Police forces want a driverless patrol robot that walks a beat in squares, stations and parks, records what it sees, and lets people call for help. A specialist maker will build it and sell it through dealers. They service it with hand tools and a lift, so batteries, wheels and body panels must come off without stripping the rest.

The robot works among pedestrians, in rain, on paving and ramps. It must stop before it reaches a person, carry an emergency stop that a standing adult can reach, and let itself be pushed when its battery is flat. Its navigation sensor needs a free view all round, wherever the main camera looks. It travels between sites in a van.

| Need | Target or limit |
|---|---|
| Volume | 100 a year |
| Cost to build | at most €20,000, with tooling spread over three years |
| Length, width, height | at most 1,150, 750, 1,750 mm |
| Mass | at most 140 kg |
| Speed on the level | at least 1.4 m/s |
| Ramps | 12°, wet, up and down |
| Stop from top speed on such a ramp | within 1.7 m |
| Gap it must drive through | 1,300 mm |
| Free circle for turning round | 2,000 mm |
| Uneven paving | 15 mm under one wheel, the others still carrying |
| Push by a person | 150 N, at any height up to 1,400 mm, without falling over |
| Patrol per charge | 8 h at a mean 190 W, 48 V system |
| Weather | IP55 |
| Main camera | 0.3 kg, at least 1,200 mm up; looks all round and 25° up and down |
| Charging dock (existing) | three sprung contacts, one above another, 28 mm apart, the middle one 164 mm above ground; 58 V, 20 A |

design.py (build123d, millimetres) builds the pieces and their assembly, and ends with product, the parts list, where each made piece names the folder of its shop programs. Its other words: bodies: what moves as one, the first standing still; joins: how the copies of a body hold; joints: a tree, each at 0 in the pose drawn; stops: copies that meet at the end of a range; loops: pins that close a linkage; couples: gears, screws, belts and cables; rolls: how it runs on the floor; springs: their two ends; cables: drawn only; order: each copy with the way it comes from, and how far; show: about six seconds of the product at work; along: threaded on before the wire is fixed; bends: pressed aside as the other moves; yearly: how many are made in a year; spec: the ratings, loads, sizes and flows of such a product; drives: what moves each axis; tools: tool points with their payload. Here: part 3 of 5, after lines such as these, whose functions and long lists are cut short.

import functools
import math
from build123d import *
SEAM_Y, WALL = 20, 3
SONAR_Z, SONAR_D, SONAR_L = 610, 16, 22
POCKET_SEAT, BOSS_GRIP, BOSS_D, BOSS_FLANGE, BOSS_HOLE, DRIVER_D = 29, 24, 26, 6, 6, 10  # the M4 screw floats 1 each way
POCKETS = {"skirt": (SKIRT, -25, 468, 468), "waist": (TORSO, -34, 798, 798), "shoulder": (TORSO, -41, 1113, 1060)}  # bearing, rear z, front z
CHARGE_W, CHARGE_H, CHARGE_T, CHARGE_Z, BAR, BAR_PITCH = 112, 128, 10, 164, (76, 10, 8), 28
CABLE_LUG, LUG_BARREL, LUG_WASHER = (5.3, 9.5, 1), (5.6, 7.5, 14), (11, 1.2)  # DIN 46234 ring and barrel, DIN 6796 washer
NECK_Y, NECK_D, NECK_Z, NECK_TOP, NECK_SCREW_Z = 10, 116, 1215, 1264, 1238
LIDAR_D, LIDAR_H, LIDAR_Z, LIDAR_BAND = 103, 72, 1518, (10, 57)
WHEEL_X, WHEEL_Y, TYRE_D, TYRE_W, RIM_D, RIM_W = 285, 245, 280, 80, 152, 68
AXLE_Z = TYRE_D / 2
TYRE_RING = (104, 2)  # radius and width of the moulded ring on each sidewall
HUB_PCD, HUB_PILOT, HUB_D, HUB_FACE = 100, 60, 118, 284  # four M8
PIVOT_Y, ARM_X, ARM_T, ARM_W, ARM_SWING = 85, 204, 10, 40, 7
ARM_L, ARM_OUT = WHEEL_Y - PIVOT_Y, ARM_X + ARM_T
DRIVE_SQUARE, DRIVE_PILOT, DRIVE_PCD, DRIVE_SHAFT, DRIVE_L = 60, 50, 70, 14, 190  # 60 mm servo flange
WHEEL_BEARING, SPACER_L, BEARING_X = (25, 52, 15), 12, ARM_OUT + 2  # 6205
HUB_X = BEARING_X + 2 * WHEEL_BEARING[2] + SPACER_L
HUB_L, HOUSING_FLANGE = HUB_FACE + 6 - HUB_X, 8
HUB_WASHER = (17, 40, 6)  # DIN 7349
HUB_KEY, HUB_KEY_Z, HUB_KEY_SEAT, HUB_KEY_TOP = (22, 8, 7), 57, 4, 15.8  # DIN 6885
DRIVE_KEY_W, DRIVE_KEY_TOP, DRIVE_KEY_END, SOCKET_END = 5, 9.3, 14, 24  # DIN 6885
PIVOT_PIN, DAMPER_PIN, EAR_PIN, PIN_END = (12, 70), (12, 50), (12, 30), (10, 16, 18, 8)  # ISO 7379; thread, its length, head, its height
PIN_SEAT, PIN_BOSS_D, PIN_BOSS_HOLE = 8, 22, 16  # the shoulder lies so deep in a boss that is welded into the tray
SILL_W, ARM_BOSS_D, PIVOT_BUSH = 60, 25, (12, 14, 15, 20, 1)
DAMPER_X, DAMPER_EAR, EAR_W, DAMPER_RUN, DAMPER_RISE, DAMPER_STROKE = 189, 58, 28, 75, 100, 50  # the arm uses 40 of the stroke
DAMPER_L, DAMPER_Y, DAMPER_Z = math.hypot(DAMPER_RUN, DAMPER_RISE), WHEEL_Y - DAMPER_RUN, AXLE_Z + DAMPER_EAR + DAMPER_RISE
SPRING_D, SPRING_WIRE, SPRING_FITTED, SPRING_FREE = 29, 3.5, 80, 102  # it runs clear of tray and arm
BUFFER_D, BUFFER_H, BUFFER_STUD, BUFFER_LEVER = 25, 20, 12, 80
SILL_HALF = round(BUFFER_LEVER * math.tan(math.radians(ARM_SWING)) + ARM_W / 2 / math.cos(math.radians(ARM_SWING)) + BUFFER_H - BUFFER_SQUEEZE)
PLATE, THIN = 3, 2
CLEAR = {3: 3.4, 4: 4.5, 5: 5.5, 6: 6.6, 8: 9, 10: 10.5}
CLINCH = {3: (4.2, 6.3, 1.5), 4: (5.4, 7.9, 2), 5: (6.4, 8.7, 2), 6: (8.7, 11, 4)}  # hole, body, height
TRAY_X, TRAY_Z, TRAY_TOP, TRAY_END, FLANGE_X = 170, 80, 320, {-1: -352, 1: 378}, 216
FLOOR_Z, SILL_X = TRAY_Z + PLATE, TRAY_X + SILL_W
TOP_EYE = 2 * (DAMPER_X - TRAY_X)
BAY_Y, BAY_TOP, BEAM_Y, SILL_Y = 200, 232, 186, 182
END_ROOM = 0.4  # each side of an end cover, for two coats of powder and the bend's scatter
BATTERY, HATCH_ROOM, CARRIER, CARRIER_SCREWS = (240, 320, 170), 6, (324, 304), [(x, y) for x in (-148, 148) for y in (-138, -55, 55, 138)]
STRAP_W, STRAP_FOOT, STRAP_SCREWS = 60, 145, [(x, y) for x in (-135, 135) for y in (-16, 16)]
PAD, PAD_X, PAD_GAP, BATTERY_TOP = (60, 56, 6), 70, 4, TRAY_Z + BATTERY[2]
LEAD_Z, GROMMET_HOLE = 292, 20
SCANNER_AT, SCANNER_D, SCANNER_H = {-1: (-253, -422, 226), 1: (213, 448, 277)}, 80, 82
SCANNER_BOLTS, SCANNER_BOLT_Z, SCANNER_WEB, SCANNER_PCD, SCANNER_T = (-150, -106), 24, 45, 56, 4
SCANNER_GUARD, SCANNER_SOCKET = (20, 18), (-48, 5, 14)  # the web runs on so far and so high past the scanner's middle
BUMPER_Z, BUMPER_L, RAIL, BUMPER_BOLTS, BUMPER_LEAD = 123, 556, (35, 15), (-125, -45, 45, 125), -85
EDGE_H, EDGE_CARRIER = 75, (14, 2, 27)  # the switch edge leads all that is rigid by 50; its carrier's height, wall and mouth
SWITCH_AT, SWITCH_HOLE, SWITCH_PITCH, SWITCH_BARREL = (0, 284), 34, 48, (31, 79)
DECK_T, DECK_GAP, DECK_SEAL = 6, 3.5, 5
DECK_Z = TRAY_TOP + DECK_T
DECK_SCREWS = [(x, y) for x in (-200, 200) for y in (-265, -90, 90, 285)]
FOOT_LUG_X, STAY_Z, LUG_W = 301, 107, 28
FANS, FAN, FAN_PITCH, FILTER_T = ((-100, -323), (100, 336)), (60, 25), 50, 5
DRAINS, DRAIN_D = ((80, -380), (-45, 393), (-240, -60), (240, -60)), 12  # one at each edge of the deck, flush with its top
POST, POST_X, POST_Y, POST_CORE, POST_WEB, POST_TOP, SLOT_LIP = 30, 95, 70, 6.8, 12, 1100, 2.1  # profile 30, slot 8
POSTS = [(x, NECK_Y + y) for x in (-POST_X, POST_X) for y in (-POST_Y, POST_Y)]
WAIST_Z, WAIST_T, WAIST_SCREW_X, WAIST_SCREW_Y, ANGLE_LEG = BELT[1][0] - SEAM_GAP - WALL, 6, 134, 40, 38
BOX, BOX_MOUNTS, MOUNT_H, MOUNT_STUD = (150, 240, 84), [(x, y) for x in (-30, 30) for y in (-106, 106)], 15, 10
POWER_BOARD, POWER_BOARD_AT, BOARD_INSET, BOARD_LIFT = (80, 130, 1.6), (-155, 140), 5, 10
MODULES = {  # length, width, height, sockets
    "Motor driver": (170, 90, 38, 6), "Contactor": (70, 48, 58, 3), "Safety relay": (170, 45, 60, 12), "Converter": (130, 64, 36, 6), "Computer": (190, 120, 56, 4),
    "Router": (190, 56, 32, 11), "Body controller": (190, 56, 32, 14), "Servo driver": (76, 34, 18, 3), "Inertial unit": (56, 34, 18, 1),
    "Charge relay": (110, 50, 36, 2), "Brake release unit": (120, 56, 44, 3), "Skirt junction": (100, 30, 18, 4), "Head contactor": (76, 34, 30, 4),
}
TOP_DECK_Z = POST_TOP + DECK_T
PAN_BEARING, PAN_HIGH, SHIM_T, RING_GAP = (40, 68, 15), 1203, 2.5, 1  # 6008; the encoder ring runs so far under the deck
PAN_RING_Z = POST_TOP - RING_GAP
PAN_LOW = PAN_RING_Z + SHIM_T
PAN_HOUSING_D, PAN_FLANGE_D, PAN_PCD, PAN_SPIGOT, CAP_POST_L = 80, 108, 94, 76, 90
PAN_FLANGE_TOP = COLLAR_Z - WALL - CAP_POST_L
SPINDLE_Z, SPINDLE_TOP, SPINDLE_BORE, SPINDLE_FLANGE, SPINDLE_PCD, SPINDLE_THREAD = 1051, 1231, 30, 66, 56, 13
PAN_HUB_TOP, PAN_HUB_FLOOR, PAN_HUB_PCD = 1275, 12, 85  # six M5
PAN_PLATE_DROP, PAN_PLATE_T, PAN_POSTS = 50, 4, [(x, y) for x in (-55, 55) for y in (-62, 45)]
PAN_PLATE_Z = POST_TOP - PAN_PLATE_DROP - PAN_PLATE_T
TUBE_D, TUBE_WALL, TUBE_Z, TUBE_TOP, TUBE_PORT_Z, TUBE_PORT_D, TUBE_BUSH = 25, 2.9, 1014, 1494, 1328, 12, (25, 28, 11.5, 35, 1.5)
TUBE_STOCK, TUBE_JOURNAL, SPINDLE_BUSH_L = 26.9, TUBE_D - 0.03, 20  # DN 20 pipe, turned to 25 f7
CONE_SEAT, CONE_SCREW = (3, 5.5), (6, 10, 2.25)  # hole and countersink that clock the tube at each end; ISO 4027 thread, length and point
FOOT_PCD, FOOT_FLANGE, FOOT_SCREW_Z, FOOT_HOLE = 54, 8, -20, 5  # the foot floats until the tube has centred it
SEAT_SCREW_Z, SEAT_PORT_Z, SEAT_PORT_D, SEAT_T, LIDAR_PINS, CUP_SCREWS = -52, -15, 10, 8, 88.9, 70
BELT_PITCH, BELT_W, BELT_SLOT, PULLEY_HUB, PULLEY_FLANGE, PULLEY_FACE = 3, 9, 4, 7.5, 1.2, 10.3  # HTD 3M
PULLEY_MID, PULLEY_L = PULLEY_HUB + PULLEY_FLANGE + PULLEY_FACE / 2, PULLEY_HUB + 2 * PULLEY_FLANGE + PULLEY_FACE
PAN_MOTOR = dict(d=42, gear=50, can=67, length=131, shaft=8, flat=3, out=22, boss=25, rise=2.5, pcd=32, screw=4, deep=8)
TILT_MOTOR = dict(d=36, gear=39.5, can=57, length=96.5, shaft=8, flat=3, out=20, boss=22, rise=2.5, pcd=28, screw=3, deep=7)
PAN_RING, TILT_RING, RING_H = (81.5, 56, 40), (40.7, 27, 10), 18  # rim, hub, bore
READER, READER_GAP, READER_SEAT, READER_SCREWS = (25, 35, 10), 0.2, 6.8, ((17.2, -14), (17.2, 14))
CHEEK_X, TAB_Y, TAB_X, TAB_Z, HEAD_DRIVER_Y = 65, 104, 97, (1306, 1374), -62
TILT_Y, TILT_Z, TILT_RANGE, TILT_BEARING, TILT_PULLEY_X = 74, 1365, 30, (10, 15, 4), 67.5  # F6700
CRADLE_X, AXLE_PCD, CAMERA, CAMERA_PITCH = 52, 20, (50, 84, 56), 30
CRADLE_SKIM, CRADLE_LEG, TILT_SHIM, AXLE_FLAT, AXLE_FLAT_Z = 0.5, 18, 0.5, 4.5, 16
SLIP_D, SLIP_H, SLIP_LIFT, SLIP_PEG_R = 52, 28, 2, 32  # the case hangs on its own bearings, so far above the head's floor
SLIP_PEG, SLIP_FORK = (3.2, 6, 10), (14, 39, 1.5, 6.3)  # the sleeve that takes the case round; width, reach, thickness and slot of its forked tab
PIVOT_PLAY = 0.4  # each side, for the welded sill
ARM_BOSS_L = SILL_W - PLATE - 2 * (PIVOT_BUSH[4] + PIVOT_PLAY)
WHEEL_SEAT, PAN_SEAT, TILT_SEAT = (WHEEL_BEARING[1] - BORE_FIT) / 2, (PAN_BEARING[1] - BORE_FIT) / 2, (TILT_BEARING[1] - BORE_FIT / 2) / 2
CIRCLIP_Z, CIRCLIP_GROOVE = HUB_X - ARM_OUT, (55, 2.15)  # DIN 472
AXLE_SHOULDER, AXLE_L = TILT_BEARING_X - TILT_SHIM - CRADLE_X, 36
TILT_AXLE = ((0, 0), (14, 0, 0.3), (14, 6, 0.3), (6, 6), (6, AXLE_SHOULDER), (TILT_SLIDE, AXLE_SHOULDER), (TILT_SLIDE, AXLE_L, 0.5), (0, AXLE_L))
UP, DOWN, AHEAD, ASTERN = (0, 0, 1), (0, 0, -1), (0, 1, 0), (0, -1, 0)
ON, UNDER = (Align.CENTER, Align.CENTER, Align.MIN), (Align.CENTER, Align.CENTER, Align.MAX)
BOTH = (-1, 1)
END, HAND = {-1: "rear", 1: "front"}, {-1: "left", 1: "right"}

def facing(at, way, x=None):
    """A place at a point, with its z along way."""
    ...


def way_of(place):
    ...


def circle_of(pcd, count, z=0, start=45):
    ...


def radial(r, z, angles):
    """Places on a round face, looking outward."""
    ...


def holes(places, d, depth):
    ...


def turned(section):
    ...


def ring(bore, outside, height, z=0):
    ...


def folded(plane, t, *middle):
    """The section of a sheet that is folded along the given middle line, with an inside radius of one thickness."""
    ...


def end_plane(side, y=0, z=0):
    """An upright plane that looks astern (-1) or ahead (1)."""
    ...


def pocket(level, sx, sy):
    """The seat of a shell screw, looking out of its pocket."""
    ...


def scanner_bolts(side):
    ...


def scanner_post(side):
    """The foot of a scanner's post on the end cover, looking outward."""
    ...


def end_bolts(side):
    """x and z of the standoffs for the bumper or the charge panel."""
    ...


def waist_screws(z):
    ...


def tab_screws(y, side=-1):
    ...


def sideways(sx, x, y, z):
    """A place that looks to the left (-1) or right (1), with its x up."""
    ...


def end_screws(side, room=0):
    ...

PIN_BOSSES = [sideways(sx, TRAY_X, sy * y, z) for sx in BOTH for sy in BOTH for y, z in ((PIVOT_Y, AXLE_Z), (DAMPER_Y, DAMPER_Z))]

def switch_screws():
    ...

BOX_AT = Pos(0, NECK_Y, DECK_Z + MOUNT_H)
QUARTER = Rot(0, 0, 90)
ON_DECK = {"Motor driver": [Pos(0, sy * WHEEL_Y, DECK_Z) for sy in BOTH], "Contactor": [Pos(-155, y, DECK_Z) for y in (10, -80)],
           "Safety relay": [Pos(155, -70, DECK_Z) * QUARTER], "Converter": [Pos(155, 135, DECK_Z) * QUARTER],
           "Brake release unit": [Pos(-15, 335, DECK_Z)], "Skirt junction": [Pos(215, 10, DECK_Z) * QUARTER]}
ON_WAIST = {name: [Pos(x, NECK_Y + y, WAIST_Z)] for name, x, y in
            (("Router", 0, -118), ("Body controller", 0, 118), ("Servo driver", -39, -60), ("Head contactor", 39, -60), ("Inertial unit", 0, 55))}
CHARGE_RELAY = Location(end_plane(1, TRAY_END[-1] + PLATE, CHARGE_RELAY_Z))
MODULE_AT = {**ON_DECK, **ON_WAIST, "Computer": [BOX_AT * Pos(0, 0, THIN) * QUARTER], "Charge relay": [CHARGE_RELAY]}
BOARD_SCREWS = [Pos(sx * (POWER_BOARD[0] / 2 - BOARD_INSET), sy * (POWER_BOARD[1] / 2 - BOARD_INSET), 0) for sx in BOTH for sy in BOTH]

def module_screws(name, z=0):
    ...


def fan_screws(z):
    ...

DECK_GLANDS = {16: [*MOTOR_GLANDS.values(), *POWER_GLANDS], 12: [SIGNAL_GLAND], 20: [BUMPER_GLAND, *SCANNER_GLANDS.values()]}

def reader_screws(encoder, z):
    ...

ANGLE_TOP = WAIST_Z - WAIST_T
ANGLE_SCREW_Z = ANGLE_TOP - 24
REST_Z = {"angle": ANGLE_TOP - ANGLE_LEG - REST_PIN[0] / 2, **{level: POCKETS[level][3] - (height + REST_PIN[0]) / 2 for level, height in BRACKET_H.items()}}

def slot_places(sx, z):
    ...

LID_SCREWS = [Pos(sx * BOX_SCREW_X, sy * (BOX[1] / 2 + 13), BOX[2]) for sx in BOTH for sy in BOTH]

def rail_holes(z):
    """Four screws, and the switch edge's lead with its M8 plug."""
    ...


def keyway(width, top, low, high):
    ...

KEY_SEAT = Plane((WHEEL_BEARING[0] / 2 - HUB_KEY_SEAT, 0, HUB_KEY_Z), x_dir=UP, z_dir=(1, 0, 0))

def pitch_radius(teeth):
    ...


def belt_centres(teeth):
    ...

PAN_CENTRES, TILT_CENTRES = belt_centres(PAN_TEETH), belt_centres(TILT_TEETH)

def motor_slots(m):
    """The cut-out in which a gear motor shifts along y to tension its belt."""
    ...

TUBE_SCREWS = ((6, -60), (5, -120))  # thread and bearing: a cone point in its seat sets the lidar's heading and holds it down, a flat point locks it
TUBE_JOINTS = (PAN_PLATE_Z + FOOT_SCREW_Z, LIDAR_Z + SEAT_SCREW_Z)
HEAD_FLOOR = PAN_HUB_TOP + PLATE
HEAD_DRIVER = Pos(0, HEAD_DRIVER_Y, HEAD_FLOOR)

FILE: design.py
SLIP_Z = HEAD_FLOOR + SLIP_LIFT
TILT_MOTOR_AT = sideways(1, CHEEK_X - PLATE, TILT_Y - TILT_CENTRES, TILT_Z)
TILT_READER = facing((-CHEEK_X, TILT_Y, TILT_Z), (-1, 0, 0), ASTERN)


def make_head_frame():
    x, low, top, edge, y = CHEEK_X - PLATE / 2, PAN_HUB_TOP + PLATE / 2, TAB_Z[1] + 12, TAB_Y - 3 * PLATE, TAB_Y - PLATE / 2
    back = HEAD_DRIVER_Y - 22
    with BuildPart() as frame:
        extrude(folded(end_plane(-1, edge), PLATE, (-x, top), (-x, low), (x, low), (x, top)), edge - back, ASTERN)
        with BuildSketch(Plane.YZ):
            Polygon((back, TAB_Z[0]), (back + 18, top), (back, top), align=None)
        extrude(amount=CHEEK_X, both=True, mode=Mode.SUBTRACT)
        for sx in BOTH:
            extrude(folded(Plane.XY.offset(top), PLATE, (sx * x, edge - 5), (sx * x, y), (sx * (TAB_X + 9), y)), top - TAB_Z[0] + 12, DOWN)
            holes([sideways(sx, CHEEK_X, TILT_Y, TILT_Z)], 2 * TILT_SEAT, PLATE)
        holes(tab_screws(TAB_Y - PLATE), CLEAR[4], PLATE)
        holes([Pos(0, 0, HEAD_FLOOR)], SPINDLE_BORE, PLATE)
        holes(circle_of(PAN_HUB_PCD, 6, HEAD_FLOOR, 0), CLEAR[5], PLATE)
        holes([Pos(0, -SLIP_PEG_R, HEAD_FLOOR)], CLINCH[3][0], PLATE)
        holes([HEAD_DRIVER * s for s in module_screws("Servo driver")], CLINCH[4][0], PLATE)
        extrude(TILT_MOTOR_AT * motor_slots(TILT_MOTOR), PLATE, mode=Mode.SUBTRACT)
        holes([TILT_READER * p for p in reader_screws(TILT_RING, 0)], 3, PLATE)
    return frame.part


def axle_places():
    return [sideways(sx, CRADLE_X, 0, 0) for sx in BOTH]


CAMERA_SCREWS = [Pos(0, sy * CAMERA_PITCH / 2, CAMERA[2] / 2 + PLATE) for sy in BOTH]


def cradle_blank():
    x, top = CRADLE_X + CRADLE_SKIM - PLATE / 2, CAMERA[2] / 2 + PLATE / 2
    with BuildPart() as blank:
        extrude(folded(Plane.XZ, PLATE, (-x, -CRADLE_LEG), (-x, top), (x, top), (x, -CRADLE_LEG)), 22, both=True)
        fillet(blank.edges().filter_by(Axis.X).group_by(Axis.Z)[0], 12)
        holes(CAMERA_SCREWS + [a * p for a in axle_places() for p in circle_of(AXLE_PCD, 2, CRADLE_SKIM, 0)], CLEAR[3], PLATE)
    return blank.part


def make_cradle():
    """Both axle faces are skimmed in one holding after folding."""
    with BuildPart() as cradle:
        add(cradle_blank())
        with Locations(*axle_places()):
            Box(2 * CRADLE_LEG, CAMERA[1], PLATE, align=ON, mode=Mode.SUBTRACT)
    return cradle.part


def make_tilt_axle():
    with BuildPart() as axle:
        add(turned(TILT_AXLE))
        holes(circle_of(AXLE_PCD, 2, 6, 0), 3, 6)
        with Locations((AXLE_FLAT + 2, 0, AXLE_FLAT_Z)):
            Box(4, TILT_BEARING[0], AXLE_L, align=ON, mode=Mode.SUBTRACT)  # a flat for the set screw
    return axle.part


# ================================================================ Standard parts
HEADS = {"ISO4762": {3: (5.5, 3, 2.5), 4: (7, 4, 3), 5: (8.5, 5, 4), 6: (10, 6, 5), 8: (13, 8, 6)},
         "ISO7380": {3: (5.7, 1.65, 2), 4: (7.6, 2.2, 2.5), 5: (9.5, 2.75, 3), 6: (10.5, 3.3, 4), 8: (14, 4.4, 5)}}  # diameter, height, key
STUD_L = {3: 6, 5: 8, 8: 14}
GLANDS = {12: (15, 16.7, 22, 6.5), 16: (19, 21.2, 25, 10), 20: (24, 26.5, 28, 9)}  # flats, cap, height, bore


def hexagon(flats, low, high):
    with BuildPart() as bar:
        with BuildSketch(Plane.XY.offset(low)):
            RegularPolygon(flats / 2, 6, major_radius=False)
        extrude(amount=high - low)
    return bar.part


def make_screw(d, length, head, height, key, button=False):
    crown = ((head / 2, 0.15 * height), (0.45 * head, 0.4 * height), (0.62 * key, height)) if button else ((head / 2, height),)
    with BuildPart() as screw:
        add(turned(((0, -length), (d / 2, -length), (d / 2, 0), (head / 2, 0), *crown, (0, height))))
        add(hexagon(key, 0.45 * height, height), mode=Mode.SUBTRACT)
    return screw.part


def make_standard_screw(standard, d, length):
    return make_screw(d, length, *HEADS[standard][d], standard == "ISO7380")


def make_washer_screw(d, length, washer=9, thick=0.8):
    with BuildPart() as screw:
        with Locations((0, 0, thick)):
            add(make_standard_screw("ISO4762", d, length))
        Cylinder(washer / 2, thick, align=ON)  # captive washer
    return screw.part


def make_set_screw(d, length, point=0):
    with BuildPart() as screw:
        add(turned(((0, -length), (d / 2, -length, *[point] * bool(point)), (d / 2, 0), (0, 0))))
        add(hexagon(d / 2, -2, 0), mode=Mode.SUBTRACT)
    return screw.part


def make_shoulder_screw(d, length, thread, tail, head, height):
    with BuildPart() as screw:
        add(turned(((0, -tail), (thread / 2, -tail), (thread / 2, 0), (d / 2 - 0.02, 0), (d / 2 - 0.02, length), (head / 2, length), (head / 2, length + height, 0.5), (0, length + height))))
        add(hexagon(d / 2, length + height / 2, length + height), mode=Mode.SUBTRACT)
    return screw.part


def make_nut(d, flats, height, collar=0):
    with BuildPart() as nut:
        add(hexagon(flats, 0, height))
        if collar:
            with Locations((0, 0, height)):
                Cone(0.47 * flats, 0.4 * flats, collar, align=ON)
        holes([Pos(0, 0, height + collar)], d, height + collar)
    return nut.part


def make_clinch_nut(d):
    hole, body, height = CLINCH[d]
    return turned(((d / 2, -0.9), (hole / 2, -0.9), (hole / 2, 0), (body / 2, 0), (body / 2, height), (d / 2, height)))


def make_standoff(d, flats, length, stud=0):
    with BuildPart() as standoff:
        add(hexagon(flats, 0, length))
        Cylinder(d / 2, stud or STUD_L[d], align=UNDER)
        holes([Pos(0, 0, length)], d, 2 * d)
    return standoff.part


def make_slot_nut():
    with BuildPart() as nut:
        with BuildSketch(Plane.YZ):
            Polygon((-6.2, -4.2), (6.2, -4.2), (8, -2.4), (8, 0), (3.9, 0), (3.9, 1.6), (-3.9, 1.6), (-3.9, 0), (-8, 0), (-8, -2.4), align=None)
        extrude(amount=3.9, both=True)
        holes([Pos(0, 0, 2)], 6, 7)
    return nut.part


def make_bush(bore, outside, length, flange, thick, over=0.04):
    r = (bore + over) / 2
    return turned(((r, thick - length), (outside / 2, thick - length), (outside / 2, 0), (flange / 2, 0), (flange / 2, thick), (r, thick)))


def make_race(size, outer):
    bore, outside, width = size
    land = bore + 0.32 * (outside - bore)
    with BuildPart() as race:
        add(ring(land + 0.6, outside, width) if outer else ring(bore, land, width))
        if outer and size == TILT_BEARING:
            add(ring(outside - 1, outside + 1.5, 0.8))
    return race.part


def make_circlip():
    with BuildPart() as clip:
        add(ring(47, CIRCLIP_GROOVE[0], 2))
        keyway(12, 30, 0, 2)
    return clip.part


def make_shaft_seal(d, outside, width):
    r, room = d / 2, (outside - d) / 2
    case = ((0.93, 0), (1, 0.1), (1, 0.9), (0.93, 1), (0.76, 1), (0.72, 0.95), (0.72, 0.28))
    lip = ((0.3, 0.28), (0.25, 0.42), (0.3, 0.56), (0.41, 0.66), (0.3, 0.76), (0.36, 0.8), (0.36, 0.88), (0.3, 0.95), (0.23, 0.95), (0, 0.72), (0.2, 0.28), (0.22, 0))
    return turned([(r + a * room, b * width) for a, b in case] + [(r + a * width, b * width) for a, b in lip])


def make_o_ring(bore, cord):
    with BuildPart() as seal:
        Torus((bore + cord) / 2, cord / 2)
    return seal.part


def make_key():
    with BuildPart() as key:
        with BuildSketch():
            SlotOverall(*HUB_KEY[:2])
        extrude(amount=HUB_KEY[2])
    return key.part


def make_spindle_nut():
    with BuildPart() as nut:
        add(turned(((20, 0), (29, 0, 1), (29, 9, 1), (20, 9))))
        with PolarLocations(29, 4):
            Box(5, 6, 9, align=ON, mode=Mode.SUBTRACT)
    return nut.part


def make_grommet(panel, hole=GROMMET_HOLE, bore=15):
    r = hole / 2
    return turned(((bore / 2, -panel - 3), (r - 0.5, -panel - 3), (r + 0.7, -panel - 0.5), (r + 0.7, -panel), (r, -panel), (r, 0), (r + 2.5, 0), (r + 2.5, 2, 0.6), (bore / 2, 2)))

def make_gland(d):
    flats, cap, height, bore = GLANDS[d]
    with BuildPart() as gland:
        add(turned(((0, -8), (d / 2, -8), (d / 2, 5.5), (cap / 2, 5.5), (cap / 2, height - 6), (0.36 * cap, height), (0, height))))
        add(hexagon(flats, 0, 3.5))
        holes([Pos(0, 0, height)], bore, height + 8)
    return gland.part


def make_drain_plug():
    with BuildPart() as plug:
        add(hexagon(17, 0, 8))
        Cylinder(DRAIN_D / 2, DECK_T, align=UNDER)
        holes([Pos(0, 0, 3)], 7, DECK_T + 3)
        holes([Pos(0, 0, 8)], 7, 4)
    return plug.part


def make_spring_pin(d, length, wall):
    with BuildPart() as pin:
        add(turned(((d / 2 - wall, -length), (d / 2, -length, wall / 2), (d / 2, 0, wall / 2), (d / 2 - wall, 0))))
        with Locations((0, d / 2, 0)):
            Box(0.5, d, length, align=UNDER, mode=Mode.SUBTRACT)
    return pin.part


def make_diamond_pin(shank, head, length, land, width):
    tip = math.sqrt(head ** 2 - land ** 2) / 2 * width / (width - land)
    with BuildPart() as pin:
        add(turned(((0, 0), (shank / 2, 0, 0.3), (shank / 2, SEAT_T), (head / 2, SEAT_T), (head / 2, length, 0.3), (0, length))))
        with BuildSketch(Plane.XY.offset(SEAT_T)):
            Circle(shank)
            Polygon((width / 2, 0), (0, tip), (-width / 2, 0), (0, -tip), align=None, mode=Mode.SUBTRACT)
        extrude(amount=length, mode=Mode.SUBTRACT)
    return pin.part


def make_cable_lug():
    hole, outside, thick = CABLE_LUG
    barrel, start, end = LUG_BARREL
    with BuildPart() as lug:
        with BuildSketch():
            Circle(outside / 2)
            Rectangle(start + thick / 2, barrel - thick, align=(Align.MIN, Align.CENTER))
            Circle(hole / 2, mode=Mode.SUBTRACT)
        extrude(amount=thick)
        with BuildSketch(Plane.YZ.offset(start)):
            with Locations((0, barrel / 2 - 0.1)):
                Circle(barrel / 2)
                Circle(barrel / 2 - thick, mode=Mode.SUBTRACT)
        extrude(amount=end - start)
    return lug.part


def make_buffer(d, height, thread, above, below=0):
    with BuildPart() as buffer:
        Cylinder(d / 2, height, align=UNDER)
        with Locations((0, 0, above)):
            Cylinder(thread / 2, above + height + below, align=UNDER)
    return buffer.part


# ================================================================ Bought units
def make_tyre():
    r, half = TYRE_D / 2, TYRE_W / 2
    with BuildPart() as tyre:
        with BuildSketch(Plane.XZ) as section:
            side = [(RIM_D / 2, RIM_W / 2 - 3), (RIM_D / 2 + 6, RIM_W / 2 - 3), (RIM_D / 2 + 16, half), (r, half)]
            Polygon(*[(x, -z) for x, z in side], *side[::-1], align=None)
            fillet(section.vertices().group_by(Axis.X)[-1], 29)
            fillet(section.vertices().group_by(Axis.X)[2], 16)
            with Locations(*[(r, z) for z in (-9, 9)]):
                Rectangle(7, 3.5, mode=Mode.SUBTRACT)
            with Locations(*[(TYRE_RING[0], s * half) for s in BOTH]):
                Rectangle(TYRE_RING[1], TYRE_RING[1], mode=Mode.SUBTRACT)
        revolve(axis=Axis.Z)
        for s in BOTH:
            with Locations(*[p * Rot(0, -s * 28, 0) for p in circle_of(TYRE_D - 7, 24, s * 25, 7.5 + s * 3.75)]):
                Box(7, 4, 26, mode=Mode.SUBTRACT)  # tread
    return tyre.part


def make_rim():
    r, mid, cap = RIM_D / 2, WHEEL_X - HUB_FACE, HUB_PILOT / 2
    low, high = mid - RIM_W / 2, mid + RIM_W / 2
    with BuildPart() as rim:
        add(turned(((cap, 0), (r - 5, 0), (r - 3, low), (r + 5, low), (r + 5, low + 3), (r, low + 3), (r, high - 3), (r + 5, high - 3), (r + 5, high, 1), (r - 3, high, 1.5), (r - 10, 6),
                    (cap + 6, 6), (cap, 28, 4), (0, 28), (0, 25), (cap - 6, 25), (cap, 8))))
        with PolarLocations((cap + r) / 2 - 2, 4):
            Box(r - cap - 6, 10, 18, align=ON)  # spokes
        with Locations(*circle_of(RIM_D - 26, 1, 5, 22)):
            Cylinder(4, 24, align=ON)  # valve
        holes(circle_of(HUB_PCD, 4, 6), CLEAR[8], 6)
    return rim.part


DRIVE_SOCKET = Pos(DRIVE_SQUARE / 2 + 12, 0, 25 - DRIVE_L) * Rot(0, 90, 0)


def make_drive_case():
    with BuildPart() as case:
        for z, length in ((0, 10), (-72, DRIVE_L - 72)):  # flange; motor with brake and encoder
            with BuildSketch(Plane.XY.offset(z)):
                RectangleRounded(DRIVE_SQUARE, DRIVE_SQUARE, 5)
            extrude(amount=-length)
        Cylinder(DRIVE_SQUARE / 2 - 1, 72, align=UNDER)  # reducer
        Cylinder(DRIVE_PILOT / 2 - 0.02, 3, align=ON)
        with Locations(DRIVE_SOCKET):
            Cylinder(9, 14, align=UNDER)
        holes(circle_of(DRIVE_PCD, 4), 5, 10)
        holes([Pos(0, 0, 3)], DRIVE_SHAFT + 0.1, 23)
    return case.part


def make_drive_shaft():
    with BuildPart() as shaft:
        add(turned(((0, -19.9), (DRIVE_SHAFT / 2 - 0.01, -19.9), (DRIVE_SHAFT / 2 - 0.01, 30, 0.5), (0, 30))))
        with Locations((DRIVE_SHAFT / 2, 0, 7)):
            Box(4, DRIVE_KEY_W - 0.02, 18, align=ON)
    return shaft.part


def make_damper(upper):
    seat, width = (DAMPER_L - SPRING_FITTED) / 2, (TOP_EYE if upper else EAR_PIN[1]) - PIVOT_PLAY
    stem = ((10, seat), (10, 73), (5.05, 73), (5.05, 15), (0, 15)) if upper else ((5, seat), (5, 84), (0, 84))
    with BuildPart() as damper:
        add(turned(((0, 0), (8, 0), (8, seat - 4), (SPRING_D / 2, seat - 4), (SPRING_D / 2, seat), *stem)))
        Cylinder(11, 18, rotation=(0, 90, 0))
        Cylinder(8.5, width, rotation=(0, 90, 0))  # bushes as wide as the pin is free
        Cylinder(DAMPER_PIN[0] / 2 + 0.02, width, rotation=(0, 90, 0), mode=Mode.SUBTRACT)
    return damper.part


def sockets(name):
    length, _, height, count = MODULES[name]
    return [Pos((k + 0.5 - count / 2) * (length - 24) / count, 0, height + 6) for k in range(count)]


def make_module(name):
    length, width, height, _ = MODULES[name]
    with BuildPart() as module:
        Box(length - 24, width, height, align=ON)
        chamfer(module.edges().group_by(Axis.Z)[-1], 1)
        Box(length, width, PLATE, align=ON)
        if width > 60:
            with Locations(*[(0, s * y, height) for s in BOTH for y in range(14, width // 2 - 2, 8)]):
                Box(length, 4, 12, mode=Mode.SUBTRACT)  # fins
        with Locations(*sockets(name)):
            Box(9, 12, 7, align=UNDER)
        holes(module_screws(name, PLATE), CLEAR[4], PLATE)
    return module.part


BATTERY_SOCKETS = {"power": (-50, -120), "charge": (50, 120), "data": (0, 110)}


def make_battery():
    with BuildPart() as battery:
        Box(*BATTERY, align=ON)
        chamfer(battery.edges(), 4)
        with Locations(*[(*p, BATTERY[2]) for p in BATTERY_SOCKETS.values()]):
            Box(26, 16, 10, align=ON)
    return battery.part


def make_fan():
    size, height = FAN
    with BuildPart() as fan:
        with BuildSketch():
            RectangleRounded(size, size, 4)
            Circle(size / 2 - 2, mode=Mode.SUBTRACT)
            Circle(13)
            with PolarLocations(20, 7):
                Rectangle(19, 2, rotation=20)
        extrude(amount=height)
        for d in (34, 44):
            add(ring(d, d + 3, 1.5, height - 1.5))  # guard
        holes(circle_of(FAN_PITCH * math.sqrt(2), 4, height), CLEAR[4], height)
    return fan.part


def make_fan_filter():
    with BuildPart() as mat:
        with BuildSketch():
            RectangleRounded(FAN[0], FAN[0], 4)
            with GridLocations(8, 0, 6, 1):
                SlotOverall(40, 6, rotation=90, mode=Mode.SUBTRACT)
        extrude(amount=FILTER_T)
        holes(circle_of(FAN_PITCH * math.sqrt(2), 4, FILTER_T), CLEAR[4], FILTER_T)
    return mat.part


def make_main_switch():
    """Its fixed barrel ends flush with the nose, and only the key turns it."""
    with BuildPart() as switch:
        Box(SWITCH_PITCH + 14, 46, 45, align=UNDER)
        add(turned(((0, 0), (SWITCH_BARREL[0] / 2, 0), (SWITCH_BARREL[0] / 2, SWITCH_BARREL[1], 1), (0, SWITCH_BARREL[1]))))
        add(ring(16, 17, 2, SWITCH_BARREL[1] - 2), mode=Mode.SUBTRACT)  # lock cylinder
        with Locations((0, 0, SWITCH_BARREL[1])):
            Box(2, 9, 20, align=UNDER, mode=Mode.SUBTRACT)  # keyhole
        holes(circle_of(SWITCH_PITCH, 2, 0, 0), 4, 9)
    return switch.part


def make_gearbox(m):
    r, boss = m["d"] / 2, m["boss"] / 2
    with BuildPart() as box:
        add(turned(((0, -m["gear"]), (r, -m["gear"], 0.4), (r, 0, 0.4), (boss, 0), (boss, m["rise"]), (0, m["rise"]))))
        holes(circle_of(m["pcd"], 4), m["screw"], m["deep"])
        holes([Pos(0, 0, m["rise"])], m["shaft"] + 0.2, m["deep"] + m["rise"])
    return box.part


def motor_plug(m):
    return Pos(0, -0.2 * m["d"], -m["length"] - 4.5) if m["length"] > m["gear"] + m["can"] else Pos(m["d"] / 3, 0, -m["length"] - 6)


def make_dc_motor(m):
    r, end = m["d"] / 2 - 0.1, -m["gear"] - m["can"]
    with BuildPart() as motor:
        add(turned(((0, end), (r, end, 0.6), (r, -m["gear"]), (0, -m["gear"]))))
        if m["length"] > -end:
            with Locations((0, 0, end)):
                Cylinder(0.9 * r, m["length"] + end, align=UNDER)  # encoder
            with Locations(motor_plug(m)):
                Box(15, 5, 5, align=ON)
        else:
            with Locations(motor_plug(m), Rot(0, 0, 180) * motor_plug(m)):
                Box(0.5, 2.5, 7, align=ON)  # terminals
    return motor.part


def make_motor_shaft(m):
    with BuildPart() as shaft:
        add(turned(((0, -m["deep"]), (m["shaft"] / 2, -m["deep"]), (m["shaft"] / 2, m["out"], 0.4), (0, m["out"]))))
        with Locations((m["flat"] + 2, 0, 4)):
            Box(4, m["shaft"], m["out"], align=ON, mode=Mode.SUBTRACT)
    return shaft.part


def pulley_hub(teeth, bore):
    return round(min(pitch_radius(teeth) - 3, bore / 2 + 6), 1)


def make_pulley(teeth, bore):
    r = pitch_radius(teeth) - 0.38
    with BuildPart() as pulley:
        with BuildSketch(Plane.XY.offset(PULLEY_HUB)):
            Polygon(*[Vector(r - sunk, 0).rotate(Axis.Z, (k + share) * 360 / teeth) for k in range(teeth) for share, sunk in ((0, 0), (0.34, 0), (0.5, 1.25), (0.84, 1.25))], align=None)
        extrude(amount=PULLEY_L - PULLEY_HUB)
        with Locations((0, 0, PULLEY_HUB), (0, 0, PULLEY_L - PULLEY_FLANGE)):
            Cylinder(r + 2, PULLEY_FLANGE, align=ON)
        Cylinder(pulley_hub(teeth, bore), PULLEY_HUB, align=ON)
        holes([Pos(0, 0, PULLEY_L)], bore, PULLEY_L)
        holes(radial(r, PULLEY_HUB / 2, [0]), 4, r)
    return pulley.part


def make_belt(teeth):
    centres = belt_centres(teeth)
    lean = (pitch_radius(teeth[0]) - pitch_radius(teeth[1])) / centres
    with BuildPart() as belt:
        for off, mode in ((0.8, Mode.ADD), (-0.38, Mode.SUBTRACT)):
            large, small = (pitch_radius(n) + off for n in teeth[:2])
            a, b = ((x + r * lean, r * math.sqrt(1 - lean ** 2)) for x, r in ((0, large), (centres, small)))
            with BuildSketch():
                with BuildLine():
                    Line(a, b)
                    ThreePointArc(b, (centres + small, 0), (b[0], -b[1]))
                    Line((b[0], -b[1]), (a[0], -a[1]))
                    ThreePointArc((a[0], -a[1]), (-large, 0), a)
                make_face()
            extrude(amount=BELT_W / 2, both=True, mode=mode)
    return belt.part


def make_encoder_ring(encoder):
    rim, hub, bore = (d / 2 for d in encoder)
    with BuildPart() as wheel:
        add(turned(((bore, 0), (rim, 0), (rim, 10), (hub, 10), (hub, RING_H), (bore, RING_H))))
        holes(radial(hub, 14, [0]), 4, hub)
    return wheel.part


def reader_lead(encoder):
    return Pos(encoder[0] / 2 + READER_GAP + READER[0] + 4, 0, READER[2] / 2) * Rot(0, 90, 0)


def make_encoder_reader(encoder):
    with BuildPart() as reader:
        with Locations((encoder[0] / 2 + READER_GAP + READER[0] / 2, 0, 0)):
            Box(*READER, align=ON)
        fillet(reader.edges().filter_by(Axis.Z), 1.5)
        for width, depth in ((CLEAR[3], READER[2]), (5.8, READER[2] - READER_SEAT)):  # slots set the air gap
            with BuildSketch(Plane.XY.offset(READER[2])):
                with Locations(*reader_screws(encoder, 0)):
                    SlotCenterToCenter(2, width)
            extrude(amount=-depth, mode=Mode.SUBTRACT)
        with Locations(reader_lead(encoder)):
            Cylinder(3.45, 4, align=UNDER)
    return reader.part


def make_slip_ring(outer):
    bore = TUBE_D / 2 + 0.03
    with BuildPart() as slip:
        if outer:
            Cylinder(SLIP_D / 2, SLIP_H, align=ON)
            width, reach, thick, slot = SLIP_FORK
            with BuildSketch():
                Rectangle(width, reach, align=(Align.CENTER, Align.MAX))
                with Locations((0, -reach)):
                    SlotOverall(2 * reach - SLIP_D - 4, slot, rotation=90, mode=Mode.SUBTRACT)
            extrude(amount=thick)
            holes([Pos(0, 0, SLIP_H)], 34.2, SLIP_H)
            holes([Pos(0, 0, 3.1)], 40.2, 3.1)
        else:
            add(turned(((bore, 1), (20, 1), (20, 3), (17, 3), (17, SLIP_H + 0.1), (SLIP_D / 2, SLIP_H + 0.1), (SLIP_D / 2, SLIP_H + 7), (bore, SLIP_H + 7))))
            holes(radial(SLIP_D / 2, SLIP_H + 3.6, [90]), 4, SLIP_D / 2)
    return slip.part


def make_zoom_camera():
    width, length, height = CAMERA
    with BuildPart() as camera:
        with Locations((0, -5, 0)):
            Box(width, length - 10, height)
        with Locations(facing((0, length / 2, 0), AHEAD)):
            Cylinder(21, 10, align=UNDER)
            Cylinder(17, 2, align=UNDER, mode=Mode.SUBTRACT)
        holes(CAMERA_SCREWS, 3, PLATE + 7)
    return camera.part


def make_panel_head(d, rim, crown, stem):
    """A mushroom button or a dome camera on an M22 neck."""
    with BuildPart() as head:
        with BuildSketch(Plane.XZ):
            with BuildLine():
                Polyline((0, crown), (0, -16), (11, -16), (11, 0), *([(15, 0), (15, stem)] if stem else []), (d / 2, stem), (d / 2, rim), (d / 2 - 3, rim + 2))
                TangentArc((0, crown), (d / 2 - 3, rim + 2), tangent=(1, 0))
            make_face()
        revolve(axis=Axis.Z)
    return head.part


def make_dome_camera():
    with BuildPart() as camera:
        add(make_panel_head(54, 5, 13, 0))
        add(ring(43, 46, 10, 6), mode=Mode.SUBTRACT)  # between bezel and dome
    return camera.part


def make_key_switch():
    with BuildPart() as switch:
        add(turned(((0, -15), (11, -15), (11, 0), (15, 0), (15, 9, 2), (9, 9), (9, 14, 1), (0, 14))))
        with Locations((0, 0, 14)):
            Box(2, 9, 5, align=UNDER, mode=Mode.SUBTRACT)
    return switch.part


def make_sonar():
    r = SONAR_D / 2 - 0.1
    with BuildPart() as sonar:
        add(turned(((0, 6 - SONAR_L), (r, 6 - SONAR_L, 0.5), (r, 0.1), (9.5, 0.1), (9.5, 1.6, 0.7), (0, 1.6))))
        with Locations((0, 0, -SONAR_L)):
            Box(12, 7, 6, align=ON)  # keyed socket, bus in and out
    return sonar.part


def make_contact_block():
    with BuildPart() as block:
        Cylinder(14.5, 14, align=ON)
        with Locations((0, 0, 14)):
            Box(30, 40, 30, align=ON)
        holes([Pos(0, 0, 13)], 22, 13)
    return block.part


def make_antenna():
    with BuildPart() as antenna:
        Cylinder(16, 52, align=ON)
        fillet(antenna.edges().group_by(Axis.Z)[-1], 14)
        Cylinder(6, 12, align=UNDER)
    return antenna.part


def make_scanner():
    r = SCANNER_D / 2
    with BuildPart() as scanner:
        add(turned(((0, 0), (r, 0), (r, 44, 1), (r - 2, 44), (r - 1, SCANNER_H - 4), (0, SCANNER_H - 4))))
        holes([p * Rot(180, 0, 0) for p in circle_of(SCANNER_PCD, 2, 0, 0)], 4, 9)
        with Locations(facing(SCANNER_SOCKET, (-1, 0, 0))):
            Cylinder(6, 12, align=UNDER)  # M12 socket
    return scanner.part


def make_scanner_top():
    with BuildPart() as top:
        add(turned(((0, 0), (SCANNER_D / 2, 0), (SCANNER_D / 2, 4, 1), (0, 4))))
        with PolarLocations(SCANNER_PCD / 2, 4, 45):
            add(ring(5.5, 7.5, 2, 2), mode=Mode.SUBTRACT)  # sunk screw heads
    return top.part


def make_edge_carrier():
    height, wall, mouth = EDGE_CARRIER
    with BuildPart() as carrier:
        Box(BUMPER_L, RAIL[0], height, align=ON)
        with Locations((0, 0, wall)):
            Box(BUMPER_L, RAIL[0] - 2 * wall, height - 2 * wall, align=ON, mode=Mode.SUBTRACT)
            Box(BUMPER_L, mouth, height, align=ON, mode=Mode.SUBTRACT)
        for places, d in rail_holes(wall):
            holes(places, d, wall)
    return carrier.part


def make_bumper_strip():
    """A hollow rubber profile with its switching chamber in the nose. Two barbed feet clip into the carrier."""
    (height, wall, mouth), half = EDGE_CARRIER, RAIL[0] / 2
    neck = mouth / 2 - 0.1
    side = [(9, height - wall), (9, wall), (neck - 1, wall), (neck + 1.5, height - wall), (neck, height - wall), (neck, height), (half, height), (half, EDGE_H)]
    with BuildPart() as strip:
        with BuildSketch(Plane.YZ) as section:
            Polygon(*side, *[(-y, z) for y, z in side[::-1]], align=None)
            fillet(section.vertices().group_by(Axis.Y)[-1], half - 1)
        extrude(amount=BUMPER_L / 2, both=True)
    return strip.part


LIDAR_PLUG = Pos(-LIDAR_D / 2 - 6, 0, 1)


def make_lidar():
    r, (low, high) = LIDAR_D / 2, LIDAR_BAND
    with BuildPart() as lidar:
        add(turned(((0, 0), (r, 0), (r, low), (r - 4, low), (r - 4, high), (r, high), (r, LIDAR_H, 3), (0, LIDAR_H))))
        with Locations(LIDAR_PLUG * Pos(2, 0, 0)):
            Box(14, 14, 8, align=ON)
        holes([Rot(180, 0, 0)], 6.35, 9)
        holes([p * Rot(180, 0, 0) for p in circle_of(LIDAR_PINS, 2, 0, 90)], 4.05, 5)
    return lidar.part


# ================================================================ Places, joins and order of assembly
PLACES, BODIES, JOINS, ORDER, SCREWS = {}, {"frame": []}, [], [], {}
JOINTS, STOPS, BENDS, LOOPS, SPRINGS, DRIVES, WHEELS = [], [], [], [], [], [], []
FLIP, NECK_AXIS = Rot(180, 0, 0), Pos(0, NECK_Y, 0)
HALF_TURN = NECK_AXIS * Rot(0, 0, 180) * NECK_AXIS.inverse()


def lift(places, z, turn=Location()):
    return [p * Pos(0, 0, z) * turn for p in places]


def place(piece, places, body="frame", **joins):
    """Adds copies of a piece, with their joins (press="Hub-1"), and gives their names."""
    first = len(PLACES.setdefault(piece, []))
    PLACES[piece] += places if isinstance(places, list) else [places]
    names = [f"{piece}-{k + 1}" for k in range(first, len(PLACES[piece]))]
    BODIES.setdefault(body, []).extend(names)
    JOINS.extend([name, other, kind] for name in names for kind, other in joins.items())
    return names


def step(steps, names, way=UP, travel=60):
    steps.append({"put": names, "from": [round(v, 5) for v in way], "travel": travel} if steps else {"put": names})
    return names[0]


def fit(steps, piece, places=Location(), way=None, travel=60, body="frame", **joins):
    """Places copies and puts them in, each along its own z unless a way is given."""
    places = places if isinstance(places, list) else [places]
    names, ways = place(piece, places, body, **joins), {}
    for name, p in zip(names, places):
        ways.setdefault(tuple(round(v, 5) for v in way or way_of(p)), []).append(name)
    return [step(steps, together, w, travel) for w, together in ways.items()][0]


def screws(steps, d, length, places, body="frame", button=False, travel=0):
    """Screws, set screws and studs in metal go in with medium threadlocker, which also seals the main deck's tapped holes."""
    name = f"{'Button screw' if button else 'Cap screw'} M{d}x{length}"
    SCREWS[name] = ("ISO7380" if button else "ISO4762", d, length)
    fit(steps, name, places, travel=travel or length + 2, body=body)


def clinch(steps, d, places, sheet, body="frame"):
    """Nuts behind the sheet; the places lie on its far face and look toward the screw."""
    fit(steps, f"Clinch nut M{d}", lift(places, 0, FLIP), travel=4, body=body, press=sheet)


def bearing(steps, name, at, way, housing, shaft, fixed, moving, travel=60):
    step(steps, place(f"{name} outer ring", at, fixed, press=housing) + place(f"{name} inner ring", at, moving, **({"press": shaft} if shaft else {})), way, travel)


def group(steps, name, inner, way=UP, travel=100):
    steps += [{"group": name, "steps": inner}]
    step(steps, ["@" + name], way, travel)


def lay_tray():
    tray = fit(ORDER, "Tray")
    for sx in BOTH:
        fit(ORDER, "Pin boss", [p for p in PIN_BOSSES if sx * p.position.X > 0], (-sx, 0, 0), 10, weld=tray)  # TIG, on the mandrels that also carry sills and lugs by their pilot holes
    fit(ORDER, "Cross beam", [Location(end_plane(-1, sy * BEAM_Y, FLOOR_Z)) for sy in BOTH], UP, 250, weld=tray)  # MIG
    for sx in BOTH:
        fit(ORDER, "Damper lug", [facing((sx * (TRAY_X + TOP_EYE + PLATE / 2), sy * DAMPER_Y, DAMPER_Z), (1, 0, 0), AHEAD) for sy in BOTH], (sx, 0, 0), weld=tray)
        sill = fit(ORDER, "Sill", Pos(0, 0, AXLE_Z) * Rot(0, 0, 90 - 90 * sx), (sx, 0, 0), weld=tray)
        fit(ORDER, "Cover stay", Pos(0, SEAM_Y, STAY_Z) * Rot(0, 0, 90 - 90 * sx), (sx, 0, 0), weld=sill)
    clinch(ORDER, 5, [Pos(*p, TRAY_TOP - PLATE) for p in DECK_SCREWS], tray)
    clinch(ORDER, 6, [facing((*p, FLOOR_Z), DOWN) for p in CARRIER_SCREWS], tray)


def lay_corner(sx, sy):
    corner, out, inward = f"{END[sy]} {HAND[sx]}", (sx, 0, 0), (-sx, 0, 0)
    arm, wheel, tube, rod = (f"{corner} {part}" for part in ("arm", "wheel", "damper", "rod"))
    axle, pivot, ear, top = (functools.partial(sideways, sx, y=sy * y, z=z) for y, z in ((WHEEL_Y, AXLE_Z), (PIVOT_Y, AXLE_Z), (WHEEL_Y, AXLE_Z + DAMPER_EAR), (DAMPER_Y, DAMPER_Z)))
    number, unit, steps = len(WHEELS) + 1, [], []

    housing = fit(unit, "Bearing housing", axle(ARM_OUT), body=arm)
    bearing(unit, "Wheel bearing", axle(BEARING_X), out, housing, f"Wheel shaft-{number}", arm, wheel)
    shaft = fit(unit, "Wheel shaft", axle(BEARING_X), inward, 100, wheel)
    fit(unit, "Outer spacer", axle(BEARING_X + WHEEL_BEARING[2]), travel=90, body=arm)
    fit(unit, "Inner spacer", axle(BEARING_X + WHEEL_BEARING[2]), travel=90, body=wheel)
    bearing(unit, "Wheel bearing", axle(HUB_X - WHEEL_BEARING[2]), out, housing, shaft, arm, wheel, 80)
    fit(unit, "Hub key", axle(BEARING_X) * Location(KEY_SEAT), travel=4.5, body=wheel)
    fit(unit, "Circlip", axle(HUB_X), body=arm, snap=housing)
    fit(unit, "Shaft seal", axle(HUB_X + 11) * FLIP, out, body=arm, press=housing)

    plate = fit(steps, "Swing arm", facing(pivot(ARM_X + ARM_T / 2).position, (sy, 0, 0), (0, sy, 0)), body=arm)
    boss_x = TRAY_X + PIVOT_BUSH[4] + PIVOT_PLAY
    boss = fit(steps, "Arm boss", pivot(boss_x), body=arm, weld=plate)  # TIG
    fit(steps, "Pivot bush", [pivot(boss_x) * FLIP, pivot(boss_x + ARM_BOSS_L)], travel=20, body=arm, press=boss)
    group(steps, f"{corner} bearing unit", unit, out)
    fit(steps, "Reducer seal", axle(ARM_X + 4.5), inward, 20, arm)
    motor = place("Wheel drive", axle(ARM_X), arm) + place("Wheel drive shaft", axle(ARM_X), wheel)
    step(steps, motor, inward)  # its shaft centres it within the play of its pilot, and then the screws are tightened
    screws(steps, 5, 25, [axle(ARM_OUT) * p for p in circle_of(DRIVE_PCD, 4, HOUSING_FLANGE)], arm)
    fit(steps, "Wheel hub", axle(HUB_X), body=wheel)
    fit(steps, "Hub washer", axle(HUB_X + HUB_L), travel=20, body=wheel)
    fit(steps, "Hub nut", axle(HUB_X + HUB_L + HUB_WASHER[2]), travel=20, body=wheel)

    pads = [facing((sx * (ARM_X + ARM_T / 2), sy * (PIVOT_Y + BUFFER_LEVER), AXLE_Z + s * SILL_HALF), (0, 0, s)) for s in BOTH]
    buffers = [fit(ORDER, "Bump stop", pad, tuple(-way_of(pad)), BUFFER_STUD + 2) for pad in pads]
    fit(ORDER, "Lock nut M6", lift(pads, PLATE), travel=12)
    low, high = ear(DAMPER_X).position, top(DAMPER_X).position
    along, seat = (high - low).normalized(), (DAMPER_L - SPRING_FITTED) / 2
    spring = place("Spring", facing(low + along * seat, along), tube)
    step(ORDER, place("Damper body", facing(high, -along, out), tube) + place("Damper rod", facing(low, along, out), rod) + spring, (0, sy, 0), 250)
    fit(ORDER, "Damper pin", top(TRAY_X - PIN_SEAT), travel=70)
    group(ORDER, arm, steps, (0, sy, 0), 330)
    fit(ORDER, "Pivot pin", pivot(TRAY_X - PIN_SEAT), travel=90)
    fit(ORDER, "Ear pin", ear(ARM_X) * FLIP, travel=50, body=arm)

    JOINTS.extend([{"name": arm, "type": "hinge", "on": "frame", "moves": arm, "at": pivot(ARM_X).position, "axis": [sy, 0, 0], "range": [-ARM_SWING, ARM_SWING]},
                   {"name": wheel, "type": "hinge", "on": arm, "moves": wheel, "at": axle(HUB_X).position, "axis": [-1, 0, 0]},
                   {"name": tube, "type": "hinge", "on": "frame", "moves": tube, "at": high, "axis": [1, 0, 0]},  # no range: the arm holds it within 4 degrees
                   {"name": rod, "type": "slide", "on": tube, "moves": rod, "at": low, "axis": along, "range": [-DAMPER_STROKE / 2, DAMPER_STROKE / 2]}])
    LOOPS.append({"between": [rod, arm], "at": low, "axis": [1, 0, 0]})
    STOPS.extend({"joint": arm, "at": s * ARM_SWING, "between": [plate, buffer]} for s, buffer in zip(BOTH, buffers))
    BENDS.extend([buffer, plate] for buffer in buffers)
    SPRINGS.append({"copy": spring[0], "from": [rod, low + along * seat], "to": [tube, high - along * seat]})
    DRIVES.append({"joint": wheel, "by": motor, "rated": 29, "peak": 45, "speed": 640, "brake": True})
    WHEELS.append([wheel, f"Tyre-{number}"])


def lay_base():
    for side in BOTH:
        steps, inner = [], TRAY_END[side] - side * PLATE
        posts = [facing((x, TRAY_END[side], z), (0, side, 0)) for x, z in end_bolts(side)]
        cover = fit(steps, f"{END[side].title()} end cover")
        clinch(steps, 5, lift(end_screws(side, END_ROOM), -2 * PLATE), cover)
        if side > 0:
            fit(steps, "Bumper post", posts, travel=16)
            fit(steps, "Lock nut M8", lift(posts, -PLATE, FLIP), travel=14)
            fit(steps, "Main switch", Pos(SWITCH_AT[0], 0, 0) * Location(end_plane(1, inner, SWITCH_AT[1])), ASTERN, 100)
            screws(steps, 4, 10, switch_screws())
        else:
            clinch(steps, 5, lift(posts, -PLATE), cover)
            clinch(steps, 4, [CHARGE_RELAY * s for s in module_screws("Charge relay", -PLATE)], cover)
            fit(steps, "Long standoff", posts, travel=10)
            fit(steps, "Wall grommet", facing((0, TRAY_END[-1], CHARGE_Z), ASTERN), travel=10, snap=cover)
            lay_modules(steps, {"Charge relay": [CHARGE_RELAY]})
        fit(steps, "Scanner post", scanner_post(side))
        screws(steps, 8, 20, [facing((x, inner, z), (0, -side, 0)) for x, z in scanner_bolts(side)], button=True)
        fit(ORDER, "Beam grommet", facing((0, side * (BEAM_Y + THIN / 2), LEAD_Z), (0, side, 0)), travel=10, snap=f"Cross beam-{BOTH.index(side) + 1}")
        group(ORDER, f"{END[side]} end", steps, (0, side, 0))
        screws(ORDER, 5, 10, end_screws(side), button=True)


def lay_battery():
    """Goes in from below, with the robot on a lift."""
    steps, strap, at = [], [], Pos(0, 0, TRAY_Z)
    clinch(steps, 5, [at * Pos(*p, -PLATE) for p in STRAP_SCREWS], fit(steps, "Battery carrier", at))
    fit(steps, "Battery", at)
    fit(strap, "Battery pad", [Pos(sx * PAD_X, 0, BATTERY_TOP + PAD_GAP) * FLIP for sx in BOTH], glue=fit(strap, "Battery strap", at))
    group(steps, "padded strap", strap, travel=190)
    screws(steps, 5, 8, [at * Pos(*p, THIN) for p in STRAP_SCREWS], button=True)
    group(ORDER, "battery pack", steps, DOWN, 190)
    screws(ORDER, 6, 12, [at * facing((*p, -PLATE), DOWN) for p in CARRIER_SCREWS], button=True)


def lay_modules(steps, modules, body="frame"):
    for name, places in modules.items():
        fit(steps, name, places, body=body, travel=100)
    screws(steps, 4, 8, [p * s for name, places in modules.items() for p in places for s in module_screws(name, PLATE)], body)


def lay_on_mast(piece, at, sx, z, rest, nuts, d):
    steps = []
    clinch(steps, d, nuts, fit(steps, piece, at))
    for y, pin in zip((-POST_Y, POST_Y), lift(slot_places(sx, rest), PLATE)):
        fit(ORDER, "Rest pin", pin, travel=30, press=f"Mast post-{POSTS.index((sx * POST_X, NECK_Y + y)) + 1}")
    fit(ORDER, "Slot nut", lift(slot_places(sx, z), -SLOT_LIP), UP, POST_TOP - z + 10)
    group(ORDER, f"{piece} {HAND[sx]}".lower(), steps, (sx, 0, 0))
    screws(ORDER, 6, 10, lift(slot_places(sx, z), PLATE), button=True)


def lay_brackets(level):
    for sx in BOTH:
        handed = level == "shoulder"
        piece = f"{HAND[sx].title()} shoulder bracket" if handed else f"{level.title()} bracket"
        lay_on_mast(piece, Location() if handed or sx > 0 else HALF_TURN, sx, POCKETS[level][3], REST_Z[level], lift([pocket(level, sx, sy) for sy in BOTH], -BOSS_GRIP - PLATE), 4)


def lay_decks():
    steps, box, belt = [], [], []
    deck = fit(steps, "Main deck")
    fit(steps, "Mast post", [Pos(*p, DECK_Z) for p in POSTS])
    screws(steps, 8, 20, [facing((*p, TRAY_TOP), DOWN) for p in POSTS], button=True)
    for d, spots in DECK_GLANDS.items():
        fit(steps, f"Gland M{d}", [Pos(*p, DECK_Z) for p in spots], travel=12)
    fit(steps, "Drain plug", [facing((*p, TRAY_TOP), DOWN) for p in DRAINS], travel=10)
    fit(steps, "Deck seal", travel=10, glue=deck)
    group(ORDER, "mast", steps)
    screws(ORDER, 5, 12, [Pos(*p, DECK_Z) for p in DECK_SCREWS])
    lay_modules(ORDER, ON_DECK)
    fit(ORDER, "Fan filter", [Pos(*p, DECK_Z) for p in FANS])
    fit(ORDER, "Fan", [Pos(*p, DECK_Z + FILTER_T) for p in FANS])  # the front one blows in, the rear one out
    screws(ORDER, 4, 35, fan_screws(DECK_Z + FILTER_T + FAN[1]))
    board = Pos(*POWER_BOARD_AT, DECK_Z + BOARD_LIFT)
    fit(ORDER, "Board standoff", lift([board * s for s in BOARD_SCREWS], -BOARD_LIFT), travel=10)
    fit(ORDER, "Distribution board", board)
    screws(ORDER, 3, 6, lift([board * s for s in BOARD_SCREWS], POWER_BOARD[2]))
    mounts = [BOX_AT * Pos(*p, 0) for p in BOX_MOUNTS]
    fit(ORDER, "Rubber mount", mounts, travel=12)
    clinch(box, 4, [BOX_AT * p for p in lift(LID_SCREWS, -THIN) + [QUARTER * s for s in module_screws("Computer")]], fit(box, "Electronics box", BOX_AT))
    lay_modules(box, {"Computer": MODULE_AT["Computer"]})
    group(ORDER, "computer box", box, travel=800)
    fit(ORDER, "Lock nut M4", lift(mounts, THIN), travel=10)
    fit(ORDER, "Box lid", BOX_AT, travel=800)
    screws(ORDER, 4, 8, [BOX_AT * p for p in lift(LID_SCREWS, THIN)])
    lay_brackets("skirt")
    for sx in BOTH:
        lay_on_mast("Waist angle", Location() if sx > 0 else HALF_TURN, sx, ANGLE_SCREW_Z, REST_Z["angle"], waist_screws(ANGLE_TOP - PLATE)[sx + 1:sx + 3], 5)
    fit(ORDER, "Waist deck", travel=400)
    liner = fit(belt, "Waist liner")
    fit(belt, "Skirt seal", glue=liner)
    band = fit(belt, "Waist band", glue=liner)  # solvent cement
    fit(belt, "Waist seal", travel=25, glue=band)
    group(ORDER, "waist", belt, travel=450)
    screws(ORDER, 5, 16, waist_screws(WAIST_Z + WALL), button=True)
    lay_modules(ORDER, ON_WAIST)
    lay_brackets("waist")
    lay_brackets("shoulder")


def lay_pulley(steps, piece, at, grip, body, way=None):
    """A pulley whose set screw bears at the radius grip."""
    pulley = fit(steps, piece, at, way, body=body)
    fit(steps, "Set screw M4x6", [at * p for p in radial(grip + 6, PULLEY_HUB / 2, [0])], travel=7, body=body)
    return pulley


def lay_gear_motor(steps, axis, m, at, plate, body):
    motor = place(f"{axis} gearbox", at, body) + place(f"{axis} motor shaft", at, rotor := f"{axis.lower()} motor")
    step(steps, motor + place(f"{axis} motor", at, body), -way_of(at), m["out"] + 1)
    screws(steps, m["screw"], 2 * plate + 2, [at * p for p in circle_of(m["pcd"], 4, plate)], body, True)
    JOINTS.append({"name": rotor, "type": "hinge", "on": body, "moves": rotor, "at": at.position, "axis": way_of(at)})
    return motor

def lay_pan_unit():
    level = lambda z: NECK_AXIS * Pos(0, 0, z)
    ring_of = lambda *pattern: [NECK_AXIS * p for p in circle_of(*pattern)]
    steps, lower, under_deck, stack = [], [], level(POST_TOP) * FLIP, level(PAN_RING_Z) * FLIP
    JOINTS.append({"name": "head pan", "type": "hinge", "on": "frame", "moves": "head", "at": [0, NECK_Y, NECK_Z], "axis": UP, "range": [-180, 180]})
    fit(steps, "Top deck", level(POST_TOP))
    housing = fit(steps, "Pan housing", level(TOP_DECK_Z))
    screws(steps, 5, 20, ring_of(PAN_PCD, 4, PAN_FLANGE_TOP))
    fit(steps, "Cap post", ring_of(PAN_PCD, 4, PAN_FLANGE_TOP, 0), travel=110)
    bearing(steps, "Pan bearing", level(PAN_LOW), DOWN, housing, None, "frame", "head")  # slides on; the nut clamps it against the spacer
    fit(steps, "Pan spacer", level(PAN_LOW + PAN_BEARING[2]), travel=110, body="head")
    bearing(steps, "Pan bearing", level(PAN_HIGH), UP, housing, "Pan spindle-1", "frame", "head")
    spindle = fit(steps, "Pan spindle", level(SPINDLE_Z), travel=180, body="head")
    fit(steps, "Neck seal", level(PAN_HIGH + PAN_BEARING[2] + 2), travel=20, body="head", press=spindle)  # stretched on
    fit(steps, "Spindle bush", level(SPINDLE_Z), DOWN, 25, "head", press=spindle)
    fit(steps, "Support washer", level(PAN_RING_Z), DOWN, body="head")
    step(steps, place("Pan encoder ring", stack * QUARTER, "head") + place("Pan encoder reader", under_deck), DOWN)
    fit(steps, "Set screw M4x6", [stack * p for p in radial(PAN_RING[2] / 2 + 6, 14, [90])], travel=9, body="head")
    screws(steps, 3, 12, [under_deck * p for p in reader_screws(PAN_RING, READER_SEAT)])
    lay_pulley(steps, "Pan pulley", stack * Pos(0, 0, RING_H) * QUARTER, PAN_RING[2] / 2, "head")
    fit(steps, "Spindle nut", stack * Pos(0, 0, RING_H + PULLEY_L), travel=15, body="head")
    fit(steps, "Plate post", [NECK_AXIS * facing((*p, POST_TOP), DOWN) for p in PAN_POSTS], travel=10)
    belt_z = PAN_RING_Z - RING_H - PULLEY_MID
    fit(lower, "Pan plate", level(PAN_PLATE_Z))
    motor = lay_gear_motor(lower, "Pan", PAN_MOTOR, level(PAN_PLATE_Z) * Pos(0, -PAN_CENTRES, 0), PAN_PLATE_T, "frame")
    lay_pulley(lower, "Pinion", level(belt_z - PULLEY_MID) * Pos(0, -PAN_CENTRES, 0), PAN_MOTOR["flat"], "pan motor")
    group(steps, "pan drive", lower, DOWN)
    screws(steps, 5, 12, [NECK_AXIS * facing((*p, PAN_PLATE_Z), DOWN) for p in PAN_POSTS])
    steps.append({"put": place("Pan belt", level(belt_z) * Rot(0, 0, -90)), "in_place": "wound"})  # endless: laid round the spindle before the plate goes on, then tensioned and locked through the deck's notches
    group(ORDER, "pan unit", steps, travel=220)
    screws(ORDER, 8, 20, [Pos(*p, TOP_DECK_Z) for p in POSTS], button=True)
    DRIVES.append({"joint": "head pan", "by": motor, "rated": 3, "peak": 4, "speed": 60})  # the driver limits the current: 116 N of belt pull, on a shaft that bears 120


def lay_tube_screws(z):
    (_, cone), (_, flat) = TUBE_SCREWS
    fit(ORDER, "Cone screw", [NECK_AXIS * p for p in radial((TUBE_JOURNAL - CONE_SEAT[1] + CONE_SCREW[0]) / 2 + CONE_SCREW[1] - CONE_SCREW[2], z, [cone])], travel=12)
    fit(ORDER, "Set screw M5x8", [NECK_AXIS * p for p in radial(TUBE_JOURNAL / 2 + 8, z, [flat])], travel=10)


def lay_tube():
    """The bushes in hub and spindle centre the tube; the foot follows it, and takes only weight and torque."""
    foot = Pos(0, NECK_Y, PAN_PLATE_Z)
    fit(ORDER, "Lidar tube", Pos(0, NECK_Y, TUBE_Z), travel=270)
    ORDER.append({"put": place("Tube foot", foot), "path": [[0, 0, -160], [0, -300, 0]]})
    screws(ORDER, 4, 12, [foot * p * FLIP for p in circle_of(FOOT_PCD, 4, -FOOT_FLANGE)], travel=160)
    lay_tube_screws(TUBE_JOINTS[0])
